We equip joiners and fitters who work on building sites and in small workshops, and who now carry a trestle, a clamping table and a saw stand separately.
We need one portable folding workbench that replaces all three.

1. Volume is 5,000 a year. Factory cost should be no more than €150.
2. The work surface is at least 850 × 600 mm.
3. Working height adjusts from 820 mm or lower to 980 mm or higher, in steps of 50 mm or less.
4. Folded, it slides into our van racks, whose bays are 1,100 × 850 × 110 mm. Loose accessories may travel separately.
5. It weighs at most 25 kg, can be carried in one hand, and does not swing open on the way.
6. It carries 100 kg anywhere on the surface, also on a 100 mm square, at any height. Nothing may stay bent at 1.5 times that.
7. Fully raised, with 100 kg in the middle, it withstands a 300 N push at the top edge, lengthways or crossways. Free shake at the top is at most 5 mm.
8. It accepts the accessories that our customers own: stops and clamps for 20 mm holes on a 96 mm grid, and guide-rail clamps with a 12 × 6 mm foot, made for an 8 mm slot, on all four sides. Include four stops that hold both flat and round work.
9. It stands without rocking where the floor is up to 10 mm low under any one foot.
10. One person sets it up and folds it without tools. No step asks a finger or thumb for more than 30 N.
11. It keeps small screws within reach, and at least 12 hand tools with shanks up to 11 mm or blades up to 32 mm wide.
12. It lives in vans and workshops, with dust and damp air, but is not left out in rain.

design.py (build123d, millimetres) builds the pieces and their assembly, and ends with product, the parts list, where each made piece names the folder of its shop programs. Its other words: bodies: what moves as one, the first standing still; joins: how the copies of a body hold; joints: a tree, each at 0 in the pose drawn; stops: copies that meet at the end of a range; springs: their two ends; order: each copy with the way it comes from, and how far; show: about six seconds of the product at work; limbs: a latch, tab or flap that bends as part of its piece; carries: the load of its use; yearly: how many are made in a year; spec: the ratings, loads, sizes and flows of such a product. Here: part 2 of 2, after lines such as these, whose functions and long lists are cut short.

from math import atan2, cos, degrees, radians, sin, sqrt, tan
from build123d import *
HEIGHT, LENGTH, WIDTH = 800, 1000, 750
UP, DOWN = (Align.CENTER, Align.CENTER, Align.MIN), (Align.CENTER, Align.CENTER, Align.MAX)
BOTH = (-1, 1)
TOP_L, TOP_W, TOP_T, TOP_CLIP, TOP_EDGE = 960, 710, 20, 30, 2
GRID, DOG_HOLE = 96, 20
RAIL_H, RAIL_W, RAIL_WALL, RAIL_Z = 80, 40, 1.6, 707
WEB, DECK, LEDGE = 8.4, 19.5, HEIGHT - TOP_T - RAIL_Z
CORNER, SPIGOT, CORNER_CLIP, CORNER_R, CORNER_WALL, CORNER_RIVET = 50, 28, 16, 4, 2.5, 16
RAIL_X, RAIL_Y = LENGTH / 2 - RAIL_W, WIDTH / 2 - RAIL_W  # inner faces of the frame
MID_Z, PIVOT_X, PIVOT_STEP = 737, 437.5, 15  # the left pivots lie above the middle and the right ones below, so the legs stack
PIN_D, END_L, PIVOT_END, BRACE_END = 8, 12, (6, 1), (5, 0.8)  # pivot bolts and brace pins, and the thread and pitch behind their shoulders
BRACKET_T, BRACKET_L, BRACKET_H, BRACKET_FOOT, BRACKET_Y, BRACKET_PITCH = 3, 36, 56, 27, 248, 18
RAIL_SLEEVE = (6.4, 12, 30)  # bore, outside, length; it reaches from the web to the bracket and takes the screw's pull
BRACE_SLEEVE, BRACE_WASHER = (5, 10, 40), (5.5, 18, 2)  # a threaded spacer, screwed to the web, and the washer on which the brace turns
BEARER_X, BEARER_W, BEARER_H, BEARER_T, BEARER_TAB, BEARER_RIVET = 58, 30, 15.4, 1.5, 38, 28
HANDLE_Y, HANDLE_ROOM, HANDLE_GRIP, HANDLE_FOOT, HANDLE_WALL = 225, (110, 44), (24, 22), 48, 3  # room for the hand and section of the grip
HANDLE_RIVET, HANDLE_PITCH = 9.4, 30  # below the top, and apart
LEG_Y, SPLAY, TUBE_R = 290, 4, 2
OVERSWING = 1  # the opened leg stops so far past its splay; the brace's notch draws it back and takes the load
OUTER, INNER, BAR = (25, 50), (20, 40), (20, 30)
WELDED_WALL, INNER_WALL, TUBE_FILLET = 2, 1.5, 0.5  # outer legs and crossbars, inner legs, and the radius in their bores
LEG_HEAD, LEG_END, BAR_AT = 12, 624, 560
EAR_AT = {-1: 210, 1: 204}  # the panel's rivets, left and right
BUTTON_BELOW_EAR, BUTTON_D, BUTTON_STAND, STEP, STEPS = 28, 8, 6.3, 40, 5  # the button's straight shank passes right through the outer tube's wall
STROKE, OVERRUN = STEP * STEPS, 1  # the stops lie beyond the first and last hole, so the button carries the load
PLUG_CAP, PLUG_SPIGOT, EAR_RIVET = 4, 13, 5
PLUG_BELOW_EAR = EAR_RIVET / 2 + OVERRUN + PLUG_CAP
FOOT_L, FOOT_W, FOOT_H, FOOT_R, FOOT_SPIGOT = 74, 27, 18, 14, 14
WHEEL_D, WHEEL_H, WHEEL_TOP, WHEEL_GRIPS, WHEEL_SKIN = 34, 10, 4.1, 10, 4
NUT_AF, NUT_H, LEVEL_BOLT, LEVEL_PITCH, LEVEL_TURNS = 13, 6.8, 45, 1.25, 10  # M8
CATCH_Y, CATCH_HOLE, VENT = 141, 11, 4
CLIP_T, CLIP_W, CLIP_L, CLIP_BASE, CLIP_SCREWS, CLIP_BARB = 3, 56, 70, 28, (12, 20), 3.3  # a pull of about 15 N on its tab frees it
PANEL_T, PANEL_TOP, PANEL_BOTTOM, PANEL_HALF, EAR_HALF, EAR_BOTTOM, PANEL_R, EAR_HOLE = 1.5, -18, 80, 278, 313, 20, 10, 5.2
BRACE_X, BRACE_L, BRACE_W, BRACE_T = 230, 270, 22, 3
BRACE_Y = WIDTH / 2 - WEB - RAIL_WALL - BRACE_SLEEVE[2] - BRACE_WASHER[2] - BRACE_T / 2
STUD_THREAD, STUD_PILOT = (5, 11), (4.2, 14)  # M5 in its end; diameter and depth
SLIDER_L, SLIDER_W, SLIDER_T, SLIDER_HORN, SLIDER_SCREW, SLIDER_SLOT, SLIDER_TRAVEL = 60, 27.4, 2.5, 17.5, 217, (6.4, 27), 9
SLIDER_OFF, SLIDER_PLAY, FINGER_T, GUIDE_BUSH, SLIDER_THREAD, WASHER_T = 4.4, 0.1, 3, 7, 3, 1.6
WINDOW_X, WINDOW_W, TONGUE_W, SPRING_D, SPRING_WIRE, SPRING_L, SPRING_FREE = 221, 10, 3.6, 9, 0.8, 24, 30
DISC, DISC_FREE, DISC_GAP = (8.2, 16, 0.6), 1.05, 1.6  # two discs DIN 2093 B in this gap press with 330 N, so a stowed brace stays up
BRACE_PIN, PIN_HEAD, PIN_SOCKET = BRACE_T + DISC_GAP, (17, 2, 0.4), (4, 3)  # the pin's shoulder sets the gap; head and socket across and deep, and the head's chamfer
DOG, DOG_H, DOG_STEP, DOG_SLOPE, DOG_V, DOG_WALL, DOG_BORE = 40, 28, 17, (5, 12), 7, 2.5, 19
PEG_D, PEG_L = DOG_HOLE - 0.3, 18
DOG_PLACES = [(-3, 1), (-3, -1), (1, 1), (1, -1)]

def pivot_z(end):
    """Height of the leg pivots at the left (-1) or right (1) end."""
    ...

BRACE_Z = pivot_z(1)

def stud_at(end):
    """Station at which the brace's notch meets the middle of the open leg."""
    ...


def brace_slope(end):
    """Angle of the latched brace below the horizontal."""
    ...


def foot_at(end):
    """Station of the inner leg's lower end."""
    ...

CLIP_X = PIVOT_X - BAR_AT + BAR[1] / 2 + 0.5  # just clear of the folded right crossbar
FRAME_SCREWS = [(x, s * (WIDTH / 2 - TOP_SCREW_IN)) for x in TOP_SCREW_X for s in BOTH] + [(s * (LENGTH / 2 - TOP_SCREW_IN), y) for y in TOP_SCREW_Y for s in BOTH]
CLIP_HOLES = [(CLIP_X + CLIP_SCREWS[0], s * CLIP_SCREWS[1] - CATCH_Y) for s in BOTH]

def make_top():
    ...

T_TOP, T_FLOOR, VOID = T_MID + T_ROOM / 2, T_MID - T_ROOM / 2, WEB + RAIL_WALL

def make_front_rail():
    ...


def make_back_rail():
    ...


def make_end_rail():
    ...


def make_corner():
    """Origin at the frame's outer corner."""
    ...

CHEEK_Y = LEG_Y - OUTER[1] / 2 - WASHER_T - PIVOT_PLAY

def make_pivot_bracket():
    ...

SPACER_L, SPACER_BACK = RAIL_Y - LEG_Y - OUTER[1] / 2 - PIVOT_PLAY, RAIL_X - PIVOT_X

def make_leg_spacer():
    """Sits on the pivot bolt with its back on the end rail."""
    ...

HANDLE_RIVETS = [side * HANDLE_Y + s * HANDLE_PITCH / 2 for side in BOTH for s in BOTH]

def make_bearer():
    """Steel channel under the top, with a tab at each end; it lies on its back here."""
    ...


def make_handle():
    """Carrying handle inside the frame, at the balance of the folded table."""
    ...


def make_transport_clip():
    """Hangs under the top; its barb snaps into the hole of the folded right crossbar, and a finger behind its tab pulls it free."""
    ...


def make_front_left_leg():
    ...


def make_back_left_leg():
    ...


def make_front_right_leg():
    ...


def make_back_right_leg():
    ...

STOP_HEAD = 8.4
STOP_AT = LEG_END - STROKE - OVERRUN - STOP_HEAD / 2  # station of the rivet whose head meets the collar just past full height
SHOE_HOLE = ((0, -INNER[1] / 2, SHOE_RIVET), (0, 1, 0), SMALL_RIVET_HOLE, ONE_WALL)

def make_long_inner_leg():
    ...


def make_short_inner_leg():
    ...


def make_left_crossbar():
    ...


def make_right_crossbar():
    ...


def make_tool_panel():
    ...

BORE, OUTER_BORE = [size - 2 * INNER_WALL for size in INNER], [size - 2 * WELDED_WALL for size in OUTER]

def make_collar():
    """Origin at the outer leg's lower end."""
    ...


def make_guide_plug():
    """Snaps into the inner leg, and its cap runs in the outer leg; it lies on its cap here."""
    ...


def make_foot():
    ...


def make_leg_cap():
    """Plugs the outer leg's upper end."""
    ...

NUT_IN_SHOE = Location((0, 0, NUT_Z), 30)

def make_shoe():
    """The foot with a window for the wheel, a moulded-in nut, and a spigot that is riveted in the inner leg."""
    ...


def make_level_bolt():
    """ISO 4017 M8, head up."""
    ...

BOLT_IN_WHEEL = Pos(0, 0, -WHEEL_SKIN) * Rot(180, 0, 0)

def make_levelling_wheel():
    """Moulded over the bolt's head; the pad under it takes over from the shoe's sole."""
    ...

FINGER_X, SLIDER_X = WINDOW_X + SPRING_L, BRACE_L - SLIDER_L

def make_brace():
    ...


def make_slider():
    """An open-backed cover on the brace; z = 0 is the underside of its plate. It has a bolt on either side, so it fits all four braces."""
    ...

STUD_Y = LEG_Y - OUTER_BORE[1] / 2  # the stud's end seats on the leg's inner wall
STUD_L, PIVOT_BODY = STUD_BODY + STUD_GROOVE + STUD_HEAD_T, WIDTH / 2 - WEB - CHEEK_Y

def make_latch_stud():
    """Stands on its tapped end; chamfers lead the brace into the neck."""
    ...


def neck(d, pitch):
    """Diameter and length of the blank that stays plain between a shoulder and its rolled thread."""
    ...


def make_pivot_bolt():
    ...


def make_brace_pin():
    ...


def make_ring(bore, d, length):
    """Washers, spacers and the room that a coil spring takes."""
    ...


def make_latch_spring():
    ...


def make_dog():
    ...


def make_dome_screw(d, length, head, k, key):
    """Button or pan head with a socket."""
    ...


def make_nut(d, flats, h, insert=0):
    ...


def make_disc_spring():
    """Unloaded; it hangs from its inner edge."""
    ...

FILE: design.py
def make_rivet(d, grip, head, k, tail, tail_h):
    """A blind or semi-tubular rivet as set."""
    with BuildPart() as rivet:
        with BuildSketch(Plane.XZ):
            with BuildLine():
                Polyline((0.25 * d, k), (0.25 * d, 0.4 * k), (0, 0.4 * k), (0, -grip - tail_h), (d / 2, -grip - tail_h), (tail / 2, -grip - 0.5 * tail_h),
                         (tail / 2, -grip), (d / 2, -grip), (d / 2, 0), (head / 2, 0), (head / 2, 0.35 * k))
                RadiusArc((head / 2, 0.35 * k), (0.25 * d, k), -0.7 * head)
            make_face()
        revolve(axis=Axis.Z)
    return rivet.part


LEAF_L, LEAF_W, LEAF_T, LEAF_FREE, LEAF_DRAWN_IN = 36, 10, 0.7, 24, 0.3  # free, it opens to 24: 11 N on the seated button, 21 N on the pressed one


def make_button_leaf():
    """The snap button's V-shaped spring, along -x; its ends press on the tube's flat walls."""
    z, flat = (BORE[0] - LEAF_T) / 2, BUTTON_D / 2 + 2
    with BuildPart() as leaf:
        with BuildSketch(Plane.XZ):
            with BuildLine():
                FilletPolyline((flat, z), (-flat, z), (-LEAF_L, 2.4), (-LEAF_L, -2.4), (-flat, -z - LEAF_DRAWN_IN), (flat, -z - LEAF_DRAWN_IN), radius=1.8)
            trace(line_width=LEAF_T)
        extrude(amount=LEAF_W / 2, both=True)
    return leaf.part


def make_button():
    with BuildPart() as button:
        with Locations((0, 0, BORE[0] / 2)):
            Cylinder(BUTTON_D / 2, INNER_WALL + BUTTON_STAND, align=UP)
        fillet(button.edges().group_by(Axis.Z)[-1], 0.4 * BUTTON_D)
    return button.part


# ---------------------------------------------------------------- assembly

LEGS = [(end, side) for end in BOTH for side in BOTH]  # 1 front left, 2 back left, 3 front right, 4 back right
X, Y, Z = Vector(1, 0, 0), Vector(0, 1, 0), Vector(0, 0, 1)


def facing(at, way, x_dir=None):
    """A place whose z axis points the given way."""
    return Plane(at, x_dir=x_dir, z_dir=way).location


def on_leg(end, side=0, station=0):
    """A place on the middle line of a leg, or of the leg frame (side 0); its -x axis points away from the table."""
    return Pos(end * PIVOT_X, side * LEG_Y, pivot_z(end)) * Rot(0, 0, 90 + 90 * end) * Rot(0, SPLAY, 0) * Pos(0, 0, -station)


def on_pivot(end, side, y, way=1):
    return facing((end * PIVOT_X, side * y, pivot_z(end)), way * side * Y, end * X)


def on_stud(end, side, y, way=1):
    at = on_leg(end, 0, stud_at(end)).position
    return facing(at + side * y * Y, way * side * Y)


def on_button(end, side, out=0):
    return on_leg(end, side, EAR_AT[end] + BUTTON_BELOW_EAR) * facing((-out, 0, 0), -X, Z)


def along_brace(end):
    return end * cos(radians(brace_slope(end))) * X - sin(radians(brace_slope(end))) * Z


def on_brace(end, side, x=0, y=BRACE_Y):
    """A place on the brace's middle line, facing out."""
    return facing(Vector(end * BRACE_X, side * y, BRACE_Z) + x * along_brace(end), side * Y, along_brace(end))


def on_end_rail(end, x, y, z, way=1):
    return facing((end * x, y, z), way * end * X)


if __name__ == "__main__":
    corner, end_rail, bracket, bearer, dog = make_corner(), make_end_rail(), make_pivot_bracket(), make_bearer(), make_dog()
    long_inner, short_inner, leg_cap, leg_spacer, handle = make_long_inner_leg(), make_short_inner_leg(), make_leg_cap(), make_leg_spacer(), make_handle()
    panel, collar, plug, foot, button, leaf = make_tool_panel(), make_collar(), make_guide_plug(), make_foot(), make_button(), make_button_leaf()
    brace, slider, spring, stud, brace_pin, pivot_bolt = make_brace(), make_slider(), make_latch_spring(), make_latch_stud(), make_brace_pin(), make_pivot_bolt()
    bracket_screw, short_screw = make_dome_screw(5, 45, 9.5, 2.75, 3), make_dome_screw(5, 10, 9.5, 2.75, 3)
    slider_screw, top_screw = make_dome_screw(SLIDER_THREAD, 12, 5.7, 1.65, 2), make_dome_screw(4.2, 16, 8, 3.4, 2.8)
    nut_m6, nut_m5, disc = make_nut(6, 10, 5.2, 1.8), make_nut(5, 8, 4.7, 1.5), make_disc_spring()
    rail_sleeve, brace_sleeve, guide_bush = make_ring(*RAIL_SLEEVE), make_ring(*BRACE_SLEEVE), make_ring(3.2, 6, GUIDE_BUSH)
    nylon_washer, brace_washer, washer_m3 = make_ring(8.4, 16, WASHER_T), make_ring(*BRACE_WASHER), make_ring(3.2, 9, 0.8)
    corner_rivet, bearer_rivet = make_rivet(4.8, RAIL_WALL + CORNER_WALL + 0.3, 10.1, 2, 7, 5), make_rivet(4.8, RAIL_WALL + BEARER_T, 10.1, 2, 7, 5)
    stop_rivet, ear_rivet = make_rivet(4, INNER_WALL, STOP_HEAD, 1.7, 5.8, 4), make_rivet(EAR_RIVET, OUTER[0] + PANEL_T, 9, 1.5, 7.5, 1.2)
    handle_rivet = make_rivet(4, BEARER_T + HANDLE_WALL + 0.1, STOP_HEAD, 1.7, 5.8, 4)
    web_x, web_y, under_top = LENGTH / 2 - WEB, WIDTH / 2 - WEB, HEIGHT - TOP_T
    leg_in, brace_out, brace_in = LEG_Y - OUTER[1] / 2, BRACE_Y + BRACE_T / 2, BRACE_Y - BRACE_T / 2
    bracket_screws = [(end, side * BRACKET_Y, MID_Z + s * BRACKET_PITCH / 2) for end, side in LEGS for s in BOTH]
    shoe_place = on_leg(1, -1, foot_at(1))
    wheel_place = shoe_place * Pos(0, 0, -WHEEL_TOP)
    assembly = Compound(children=[
        Pos(0, -WIDTH / 2, RAIL_Z) * make_front_rail(),  # Front rail-1
        Pos(0, WIDTH / 2, RAIL_Z) * Rot(0, 0, 180) * make_back_rail(),  # Back rail-1
        *[Pos(end * LENGTH / 2, 0, RAIL_Z) * Rot(0, 0, 90 * end) * end_rail for end in BOTH],  # End rail
        *[Pos(end * LENGTH / 2, side * WIDTH / 2, RAIL_Z) * Rot(0, 0, turn) * corner for (end, side), turn in zip(LEGS, (0, 270, 90, 180))],  # Corner
        *[facing((end * (LENGTH / 2 - CORNER - CORNER_RIVET), side * web_y, MID_Z), side * Y) * corner_rivet for end, side in LEGS],  # Corner rivet
        *[on_end_rail(end, web_x, side * (WIDTH / 2 - CORNER - CORNER_RIVET), MID_Z) * corner_rivet for end, side in LEGS],  # Corner rivet
        *[Pos(end * BEARER_X, 0, under_top) * Rot(180, 0, 90 + 90 * end) * bearer for end in BOTH],  # Bearer
        *[facing((end * BEARER_X, side * (RAIL_Y - BEARER_T), under_top - BEARER_RIVET), -side * Y) * bearer_rivet for end, side in LEGS],  # Bearer rivet
        *[Pos(0, side * HANDLE_Y, under_top) * handle for side in BOTH],  # Handle
        *[facing((end * (BEARER_X + BEARER_W / 2), y, under_top - HANDLE_RIVET), end * X) * handle_rivet for end in BOTH for y in HANDLE_RIVETS],  # Handle rivet
        *[facing((end * RAIL_X, side * CHEEK_Y, MID_Z), -side * Y, -end * X) * bracket for end, side in LEGS],  # Pivot bracket
        *[on_end_rail(end, web_x, y, z) * bracket_screw for end, y, z in bracket_screws],  # Bracket screw
        *[on_end_rail(end, LENGTH / 2 - VOID, y, z, -1) * rail_sleeve for end, y, z in bracket_screws],  # Rail sleeve
        *[on_end_rail(end, RAIL_X - BRACKET_T, y, z, -1) * nut_m5 for end, y, z in bracket_screws],  # Bracket nut
        Pos(0, 0, HEIGHT) * make_top(),  # Top-1
        Pos(CLIP_X, -CATCH_Y, under_top) * make_transport_clip(),  # Transport clip-1
        *[facing((x, y, under_top - RAIL_WALL), -Z) * top_screw for x, y in FRAME_SCREWS],  # Top screw
        *[facing((x, y, under_top - CLIP_T), -Z) * top_screw for x, y in CLIP_HOLES],  # Top screw
        *[Pos(i * GRID, j * GRID, HEIGHT) * Rot(0, 0, -90 * j) * dog for i, j in DOG_PLACES],  # Dog
        *[on_pivot(end, side, web_y) * pivot_bolt for end, side in LEGS],  # Pivot bolt
        *[on_pivot(end, side, RAIL_Y - SPACER_L) * leg_spacer for end, side in LEGS],  # Leg spacer
        *[on_pivot(end, side, CHEEK_Y) * nylon_washer for end, side in LEGS],  # Pivot washer
        *[on_pivot(end, side, CHEEK_Y - BRACKET_T, -1) * nut_m6 for end, side in LEGS],  # Pivot nut
        on_leg(-1, -1) * make_front_left_leg(),  # Front left leg-1
        on_leg(-1, 1) * make_back_left_leg(),  # Back left leg-1
        on_leg(1, -1) * make_front_right_leg(),  # Front right leg-1
        on_leg(1, 1) * make_back_right_leg(),  # Back right leg-1
        *[on_leg(end, side, -LEG_HEAD) * Rot(180, 0, 0) * leg_cap for end, side in LEGS],  # Leg cap
        on_leg(-1, 0, BAR_AT) * Rot(90, 0, 0) * make_left_crossbar(),  # Left crossbar-1
        on_leg(1, 0, BAR_AT) * Rot(90, 0, 0) * make_right_crossbar(),  # Right crossbar-1
        *[on_leg(end, 0, EAR_AT[end]) * facing((-OUTER[0] / 2 - PANEL_T, 0, 0), X, -Z) * panel for end in BOTH],  # Tool panel
        *[on_leg(end, side, EAR_AT[end]) * facing((-OUTER[0] / 2 - PANEL_T, 0, 0), -X) * ear_rivet for end, side in LEGS],  # Ear rivet
        *[on_stud(end, side, STUD_Y) * stud for end, side in LEGS],  # Latch stud
        *[on_stud(end, side, leg_in, -1) * short_screw for end, side in LEGS],  # Stud screw
        *[on_leg(end, side, LEG_END) * collar for end, side in LEGS],  # Collar
        *[on_leg(-1, side, foot_at(-1)) * long_inner for side in BOTH],  # Long inner leg
        *[on_leg(1, side, foot_at(1)) * short_inner for side in BOTH],  # Short inner leg

        *[on_leg(end, side, EAR_AT[end] + PLUG_BELOW_EAR) * Rot(180, 0, 0) * plug for end, side in LEGS],  # Guide plug
        *[on_button(end, side) * leaf for end, side in LEGS],  # Button leaf
        *[on_button(end, side) * button for end, side in LEGS],  # Button
        *[on_leg(end, side, STOP_AT) * facing((0, INNER[1] / 2, 0), Y) * stop_rivet for end, side in LEGS],  # Stop rivet
        *[on_leg(end, side, foot_at(end)) * foot for end, side in LEGS if (end, side) != (1, -1)],  # Foot
        shoe_place * make_shoe(),  # Shoe-1
        shoe_place * facing(SHOE_HOLE[0], -Y) * make_rivet(4, 4.2, STOP_HEAD, 1.7, 5.8, 4),  # Shoe rivet-1
        shoe_place * NUT_IN_SHOE * make_nut(8, NUT_AF, NUT_H),  # Shoe nut-1
        wheel_place * make_levelling_wheel(),  # Levelling wheel-1
        wheel_place * BOLT_IN_WHEEL * make_level_bolt(),  # Level bolt-1
        shoe_place * Pos(0, 0, FOOT_SPIGOT + LEVEL_TURNS * LEVEL_PITCH) * make_nut(8, NUT_AF, NUT_H, 2.4),  # Lock nut-1
        *[facing((end * BRACE_X, side * BRACE_Y, BRACE_Z), -end * Y, along_brace(end)) * brace for end, side in LEGS],  # Brace
        *[on_brace(end, side, 0, web_y) * short_screw for end, side in LEGS],  # Brace screw
        *[on_brace(end, side, 0, brace_out + BRACE_WASHER[2]) * brace_sleeve for end, side in LEGS],  # Brace sleeve
        *[on_brace(end, side, 0, brace_out) * brace_washer for end, side in LEGS],  # Brace washer
        *[on_brace(end, side, 0, brace_in - DISC_GAP / 2) * Rot(turn, 0, 0) * disc for turn in (180, 0) for end, side in LEGS],  # Disc spring
        *[on_brace(end, side, 0, brace_in - DISC_GAP) * Rot(180, 0, 0) * brace_pin for end, side in LEGS],  # Brace pin
        *[on_brace(end, side, WINDOW_X) * Rot(0, 90, 0) * spring for end, side in LEGS],  # Latch spring
        *[on_brace(end, side, 0, brace_out + SLIDER_OFF) * slider for end, side in LEGS],  # Slider
        *[on_brace(end, side, SLIDER_SCREW, brace_out) * guide_bush for end, side in LEGS],  # Guide bush
        *[on_brace(end, side, SLIDER_SCREW, brace_out + GUIDE_BUSH) * washer_m3 for end, side in LEGS],  # Slider washer
        *[on_brace(end, side, SLIDER_SCREW, brace_out + GUIDE_BUSH + 0.8) * slider_screw for end, side in LEGS],  # Slider screw
    ])

# ---------------------------------------------------------------- product

ALUMINIUM, BLACK, RED = "aluminium 6063-T6", "black plastic", "#d62828 plastic"
MADE = {
    "Top": ("MDF", "#e6b982 MDF"), "Front rail": (ALUMINIUM, "aluminium"), "Back rail": (ALUMINIUM, "aluminium"), "End rail": (ALUMINIUM, "aluminium"),
    "Corner": ("PA6-GF30", BLACK), "Bearer": ("structural steel S355", "zinc steel"), "Pivot bracket": ("structural steel S355", "zinc steel"),
    "Transport clip": ("acetal (POM)", BLACK), "Dog": ("PA6", BLACK), "Handle": ("PA6-GF30", BLACK), "Leg spacer": ("PA6-GF30", BLACK),
    "Front left leg": (ALUMINIUM, "aluminium"), "Back left leg": (ALUMINIUM, "aluminium"), "Front right leg": (ALUMINIUM, "aluminium"), "Back right leg": (ALUMINIUM, "aluminium"),
    "Leg cap": ("TPE", BLACK), "Left crossbar": (ALUMINIUM, "aluminium"), "Right crossbar": (ALUMINIUM, "aluminium"),
    "Long inner leg": (ALUMINIUM, "aluminium"), "Short inner leg": (ALUMINIUM, "aluminium"), "Tool panel": ("structural steel S355", "#214b40 paint"),
    "Collar": ("PA6", BLACK), "Guide plug": ("acetal (POM)", BLACK), "Foot": ("TPE", BLACK), "Shoe": ("PA6-GF30", BLACK), "Levelling wheel": ("PA6", RED),
    "Brace": ("structural steel S355", "zinc steel"), "Slider": ("acetal (POM)", RED), "Latch spring": ("spring steel", "zinc steel"),
    "Latch stud": ("free-cutting steel 11SMnPb30", "zinc steel"), "Pivot bolt": ("bolt steel 23MnB4", "zinc steel"), "Brace pin": ("bolt steel 23MnB4", "zinc steel")}
STANDARD = {
    "Pivot nut": "ISO7040 M6", "Pivot washer": "NYLON M8", "Bracket screw": "ISO7380 M5x45", "Bracket nut": "ISO7040 M5", "Top screw": "TAPPING 4.2x16",
    "Shoe nut": "ISO4032 M8", "Level bolt": f"ISO4017 M8x{LEVEL_BOLT}", "Lock nut": "ISO7040 M8",
    "Stud screw": "ISO7380 M5x10", "Brace screw": "ISO7380 M5x10", "Slider screw": "ISO7380 M3x12"}  # the last three and the brace pin go in with thread lock
SNAP_BUTTON = f"tube snap button 8 mm, single, long head, leaf open to {LEAF_FREE}, for 40 x 20 rectangular tube"
UNITS = {  # as sold, material, finish, grams
    "Corner rivet": ("blind rivet 4.8 x 10, dome, aluminium, grip 4 to 6", "aluminium AlMg3.5", "aluminium", 1.2),
    "Bearer rivet": ("blind rivet 4.8 x 8, dome, aluminium, grip 2.5 to 4", "aluminium AlMg3.5", "aluminium", 1.1),
    "Stop rivet": ("blind rivet 4 x 6, dome, aluminium, grip 1 to 3", "aluminium AlMg3.5", "aluminium", 0.6),
    "Shoe rivet": ("blind rivet 4 x 8, dome, aluminium, grip 3 to 5", "aluminium AlMg3.5", "aluminium", 0.7),
    "Handle rivet": ("blind rivet 4 x 8, dome, aluminium, grip 3 to 5", "aluminium AlMg3.5", "aluminium", 0.7),
    "Ear rivet": ("semi-tubular rivet 5 x 30, oval head, steel, grips 26.5 to 27", "mild steel", "zinc steel", 4.7),
    "Brace sleeve": (f"steel round spacer M5 x {BRACE_SLEEVE[2]}, threaded, outside 10", "mild steel", "zinc steel", 20),
    "Brace washer": ("large washer ISO7094 M5, 18 x 2, zinc steel", "mild steel", "zinc steel", 3.6),
    "Rail sleeve": (f"aluminium round spacer M6 x {RAIL_SLEEVE[2]}, plain, outside 12", "aluminium", "aluminium", 6.6),
    "Guide bush": (f"aluminium round spacer M3 x {GUIDE_BUSH}, plain, outside 6", "aluminium", "aluminium", 0.33),
    "Slider washer": ("large or penny washer ISO7093 M3, 9 x 0.8, zinc steel", "mild steel", "zinc steel", 0.35),
    "Disc spring": ("disc spring DIN 2093 B, 16 x 8.2 x 0.6, 410 N", "spring steel 51CrV4", "phosphated, dark grey", 0.7),
    "Button leaf": (SNAP_BUTTON, "spring steel", "zinc steel", 4.7), "Button": (SNAP_BUTTON, "mild steel", "zinc steel", 2.9)}
pieces = {name: {"folder": name.lower().replace(" ", "_"), "material": material, "finish": finish} for name, (material, finish) in MADE.items()}
pieces |= {name: {"bought": size, "finish": "white plastic" if "NYLON" in size else "zinc steel"} for name, size in STANDARD.items()}
pieces |= {name: dict(zip(("bought", "material", "finish", "grams"), unit)) | ({"set": True} if "rivet" in name else {}) for name, unit in UNITS.items()}
pieces["Button leaf"]["flexible"] = pieces["Disc spring"]["flexible"] = True
for name, body, thread in (("Pivot bolt", PIVOT_BODY, PIVOT_END), ("Brace pin", BRACE_PIN, BRACE_END)):
    pieces[name]["threads"] = [{"male": True, "d": thread[0], "pitch": thread[1], "from": [0, 0, -body - neck(*thread)[1]], "to": [0, 0, -body - END_L]}]
for name, deep in (("Latch stud", STUD_THREAD[1]), ("Brace sleeve", BRACE_SLEEVE[2])):
    pieces[name]["threads"] = [{"male": False, "d": BRACE_END[0], "pitch": BRACE_END[1], "from": [0, 0, 0], "to": [0, 0, deep]}]
pieces["Brace"]["threads"] = [{"male": False, "d": SLIDER_THREAD, "pitch": 0.5, "from": [SLIDER_SCREW, 0, BRACE_T / 2], "to": [SLIDER_SCREW, 0, -BRACE_T / 2]}]

FOLD, BUTTON_PUSH, CLIP_PUSH, BRACE_RISE = 90 + SPLAY, BUTTON_STAND, 3.8, 9.4
STOWED = {-1: 180 - brace_slope(-1) + 9, 1: 180 - brace_slope(1) + 0.2}  # folded, the left braces lie under the top and the right ones under them
NAMES = {-1: "left", 1: "right"}
OUTER_LEGS = ["Front left leg-1", "Back left leg-1", "Front right leg-1", "Back right leg-1"]
INNER_LEGS = ["Long inner leg-1", "Long inner leg-2", "Short inner leg-1", "Short inner leg-2"]
FEET = ["Foot-1", "Foot-2", "Shoe-1", "Foot-3"]


def copies(name, *numbers):
    return [f"{name}-{n}" for n in numbers]


def put(what, way=None, travel=0):
    """A step of the order of assembly."""
    return {"put": [what] if isinstance(what, str) else what} | ({"from": way, "travel": travel} if way else {})


def every(joint, value):
    return {f"{joint} {n}": value for n in (1, 2, 3, 4)}


LEFT_BRACES, RIGHT_BRACES = {"brace 1": STOWED[-1], "brace 2": STOWED[-1]}, {"brace 3": STOWED[1], "brace 4": STOWED[1]}
bodies, joins, joints, stops, limbs, springs = {"frame": ["Front rail-1"]}, [], [], [], [], []
order = [
    put("Front rail-1"), put("Corner-1", -X, 40), put("Corner-3", X, 40), put(copies("Corner rivet", 1, 3), -Y, 20), put(copies("End rail", 1, 2), Y, 40),
    {"group": "back", "steps": [put("Back rail-1"), put("Corner-2", -X, 40), put("Corner-4", X, 40), put(copies("Corner rivet", 2, 4), Y, 20)]},
    put("@back", Y, 40), put(copies("Corner rivet", 5, 6), -X, 20), put(copies("Corner rivet", 7, 8), X, 20),
    put(copies("Bearer", 1, 2), Z, 60), put(copies("Bearer rivet", 1, 3), Y, 20), put(copies("Bearer rivet", 2, 4), -Y, 20),
    put(copies("Handle", 1, 2), -Z, 30), put(copies("Handle rivet", 1, 2, 3, 4), -X, 20), put(copies("Handle rivet", 5, 6, 7, 8), X, 20)]

for end, legs in ((-1, (1, 2)), (1, (3, 4))):
    body, bar, panel_copy = f"{NAMES[end]} legs", f"{NAMES[end].title()} crossbar-1", f"Tool panel-{legs[1] // 2}"
    outer, outward = [OUTER_LEGS[n - 1] for n in legs], -Plane(on_leg(end)).x_dir
    bodies[body] = [*outer, bar, panel_copy, *[c for name in ("Ear rivet", "Latch stud", "Stud screw", "Collar", "Leg cap") for c in copies(name, *legs)]]
    joins += [[bar, leg, "weld"] for leg in outer]  # TIG fillets
    joints.append({"name": f"fold {NAMES[end]}", "type": "hinge", "on": "frame", "moves": body, "at": on_leg(end).position, "axis": end * Y,
                   "range": [-OVERSWING, FOLD], "lifted": True, "holds_by": [f"Latch stud-{legs[0]}", f"Brace-{legs[0]}"],  # the back brace holds it alike, and folded the clip does
                   "after": LEFT_BRACES | RIGHT_BRACES | ({"fold left": FOLD, "clip": CLIP_PUSH} if end == 1 else {})})
    stops.append({"joint": f"fold {NAMES[end]}", "at": -OVERSWING, "between": [outer[0], f"Leg spacer-{legs[0]}"]})
    steps = [put(bar), put(outer[0], -Y, 20), put(outer[1], Y, 20), put(panel_copy, outward, 40), put(copies("Ear rivet", *legs), outward, 40)]
    fitting = []
    for n, side in zip(legs, BOTH):
        leg, inner, sole, down, out = OUTER_LEGS[n - 1], INNER_LEGS[n - 1], FEET[n - 1], -Plane(on_leg(end)).z_dir, side * Y
        bodies[f"inner leg {n}"] = [inner, sole, f"Guide plug-{n}", f"Button leaf-{n}", f"Stop rivet-{n}"]
        bodies[f"button {n}"] = [f"Button-{n}"]
        bodies[f"brace {n}"] = [f"{name}-{n}" for name in ("Brace", "Guide bush", "Slider washer", "Slider screw", "Latch spring")]
        bodies[f"slider {n}"] = [f"Slider-{n}"]
        joins += [[f"Leg cap-{n}", leg, "press"], [f"Collar-{n}", leg, "snap"], [f"Guide plug-{n}", inner, "snap"], *([[sole, inner, "press"]] if sole != "Shoe-1" else [])]
        joints += [
            {"name": f"height {n}", "type": "slide", "on": body, "moves": f"inner leg {n}", "at": on_leg(end, side, LEG_END).position, "axis": down,
             "range": [-OVERRUN, STROKE + OVERRUN], "after": {f"button {n}": BUTTON_PUSH}, "holds_by": [f"Button-{n}", leg], "lifted": True},
            {"name": f"button {n}", "type": "slide", "on": f"inner leg {n}", "moves": f"button {n}", "at": on_button(end, side).position, "axis": -outward, "range": [0, BUTTON_PUSH]},
            {"name": f"brace {n}", "type": "hinge", "on": "frame", "moves": f"brace {n}", "at": on_brace(end, side).position, "axis": end * Y,
             "range": [0, 180 - brace_slope(end) + BRACE_RISE], "after": {f"latch {n}": SLIDER_TRAVEL}, "holds_by": [f"Disc spring-{n}", f"Brace-{n}"]},  # with the leg folded, it swings on past 0
            {"name": f"latch {n}", "type": "slide", "on": f"brace {n}", "moves": f"slider {n}", "at": on_brace(end, side, FINGER_X).position,
             "axis": -along_brace(end), "range": [0, SLIDER_TRAVEL]}]  # off the stud, the slider runs on by its take-up to the guide bush
        stops += [{"joint": f"height {n}", "at": -OVERRUN, "between": [f"Guide plug-{n}", f"Ear rivet-{n}"]},
                  {"joint": f"height {n}", "at": STROKE + OVERRUN, "between": [f"Stop rivet-{n}", f"Collar-{n}"]},
                  {"joint": f"brace {n}", "at": 0, "between": [f"Brace-{n}", f"Latch stud-{n}"]},
                  {"joint": f"latch {n}", "at": 0, "between": [f"Slider-{n}", f"Latch stud-{n}"]},
                  {"joint": f"latch {n}", "at": SLIDER_TRAVEL, "between": [f"Slider-{n}", f"Brace-{n}"]}]
        springs.append({"copy": f"Latch spring-{n}", "from": [f"brace {n}", on_brace(end, side, WINDOW_X).position], "to": [f"slider {n}", on_brace(end, side, FINGER_X).position]})
        springs.append({"copy": f"Button leaf-{n}", "from": [f"inner leg {n}", on_button(end, side, -BORE[0] / 2).position], "to": [f"button {n}", on_button(end, side, BORE[0] / 2).position]})
        shoe = [{"group": "wheel", "steps": [put("Level bolt-1"), put("Levelling wheel-1", down, 20)]},  # bolt and nut are moulded in, not pushed in
                {"group": "shoe", "steps": [put("Shoe nut-1"), put("Shoe-1", -down, 40), put("@wheel", down, 70), put("Lock nut-1", -down, 20)]}] if sole == "Shoe-1" else []
        order += [*shoe, {"group": f"inner leg {n}", "steps": [
            put(inner), {"put": [f"Button leaf-{n}", f"Button-{n}"], "path": [-(INNER_WALL + BUTTON_STAND + 0.5) * outward, -70 * down]}, put(f"Guide plug-{n}", -down, 20), put(f"Stop rivet-{n}", -end * Y, 20),
            put(f"Collar-{n}", down, 140), *([put("@shoe", down, 50), put("Shoe rivet-1", Y, 20)] if shoe else [put(sole, down, 50)])]}]
        steps += [put(f"Latch stud-{n}", out, 75), put(f"Stud screw-{n}", -out, 20), put(f"Leg cap-{n}", -down, 20)]
        order += [put(copies("Bracket screw", 2 * n - 1, 2 * n), end * X, 50), put(copies("Rail sleeve", 2 * n - 1, 2 * n), -end * X, 50),
                  put(f"Pivot bracket-{n}", -end * X, 50), put(copies("Bracket nut", 2 * n - 1, 2 * n), -end * X, 15), put(f"Leg spacer-{n}", -Z, 70)]
        fitting += [put(f"Pivot washer-{n}", Z, 60), put(f"Pivot bolt-{n}", out, 130), put(f"Pivot nut-{n}", -out, 20),
                    put(f"Brace sleeve-{n}", -out, 40), put(f"Brace screw-{n}", out, 30), put(f"Brace washer-{n}", -out, 10),
                    put(f"Brace-{n}", Vector(end * -sin(radians(brace_slope(end))), 0, -cos(radians(brace_slope(end)))), 60),
                    put(f"Disc spring-{n}", -out, 10), put(f"Disc spring-{n + 4}", -out, 10), put(f"Brace pin-{n}", -out, 30),
                    put(f"Latch spring-{n}", out, 20),  # it is squeezed and slipped over the brace's tongue
                    put(f"Slider-{n}", out, 20), put(f"Guide bush-{n}", out, 20),
                    put(f"Slider washer-{n}", out, 20), put(f"Slider screw-{n}", out, 20)]
    telescope = [put([f"@inner leg {n}" for n in legs]), put(f"@{NAMES[end]} frame", -down, 430) | {"aside": dict.fromkeys(copies("Button", *legs), -BUTTON_PUSH * outward)}]
    order += [{"group": f"{NAMES[end]} frame", "steps": steps}, {"group": body, "steps": telescope}, put(f"@{body}", -Z, 90), *fitting]

bodies["inner leg 3"] += ["Shoe nut-1", "Shoe rivet-1"]
bodies["wheel"] = ["Levelling wheel-1", "Level bolt-1", "Lock nut-1"]
joins += [["Shoe-1", "Shoe nut-1", "overmould"], ["Levelling wheel-1", "Level bolt-1", "overmould"]]
joints.append({"name": "level", "type": "screw", "on": "inner leg 3", "moves": "wheel", "at": on_leg(1, -1, foot_at(1)).position, "axis": -Plane(on_leg(1)).z_dir,
               "pitch": LEVEL_PITCH, "range": [0, 360 * LEVEL_TURNS]})  # the wheel raises its own corner, or reaches down to a low spot
stops.append({"joint": "level", "at": 360 * LEVEL_TURNS, "between": ["Lock nut-1", "Shoe-1"]})
limbs.append({"name": "clip", "of": "Transport clip-1", "box": [[-2 * CLIP_BARB, -CLIP_W, -CLIP_L - 1], [CLIP_BASE, CLIP_W, -2 * CLIP_T]],
              "at": [CLIP_X + CLIP_T / 2, -CATCH_Y, HEIGHT - TOP_T - 2 * CLIP_T], "axis": [0, -1, 0], "range": [0, CLIP_PUSH]})
for n, (i, j) in enumerate(DOG_PLACES, 1):
    bodies[f"dog {n}"] = [f"Dog-{n}"]
    joints.append({"name": f"dog {n}", "type": "turn-slide", "on": "frame", "moves": f"dog {n}", "at": [i * GRID, j * GRID, HEIGHT], "axis": Z, "range": [0, 2 * PEG_L], "loose": True})
order += [put("Top-1", Z, 30), put("Transport clip-1", -Z, 90), put(copies("Top screw", *range(1, 13)), -Z, 100), put(copies("Dog", 1, 2, 3, 4), Z, 30)]

product = {
    "name": "Folding multifunction workbench", "yearly": 5000, "pieces": pieces, "bodies": bodies, "joins": joins, "joints": joints, "stops": stops,
    "limbs": limbs, "springs": springs, "order": order,
    "carries": [{"on": ["Top-1"], "newtons": 1180}],
    "spec": {"size": [None, WIDTH, HEIGHT + DOG_H], "grams": 22100},
    "show": [{"move": move, "seconds": seconds} for move, seconds in (
        (every("button", BUTTON_PUSH), 0.2), (every("height", STROKE), 0.7), (every("button", 0) | {"level": 720}, 0.3),
        (every("button", BUTTON_PUSH) | {"level": 0}, 0.2), (every("height", 0), 0.5), (every("button", 0) | every("latch", SLIDER_TRAVEL), 0.2),
        (LEFT_BRACES, 0.4), (RIGHT_BRACES, 0.4), (every("latch", 0), 0.1), ({"fold left": FOLD, "clip": CLIP_PUSH}, 0.6), ({"fold right": FOLD}, 0.6),
        ({"clip": 0}, 0.2), ({"clip": CLIP_PUSH}, 0.1), ({"fold right": 0}, 0.5), ({"fold left": 0, "clip": 0} | every("latch", SLIDER_TRAVEL), 0.5),
        (dict.fromkeys(RIGHT_BRACES, 0), 0.3), (dict.fromkeys(LEFT_BRACES, 0), 0.3), (every("latch", 0), 0.2))]}
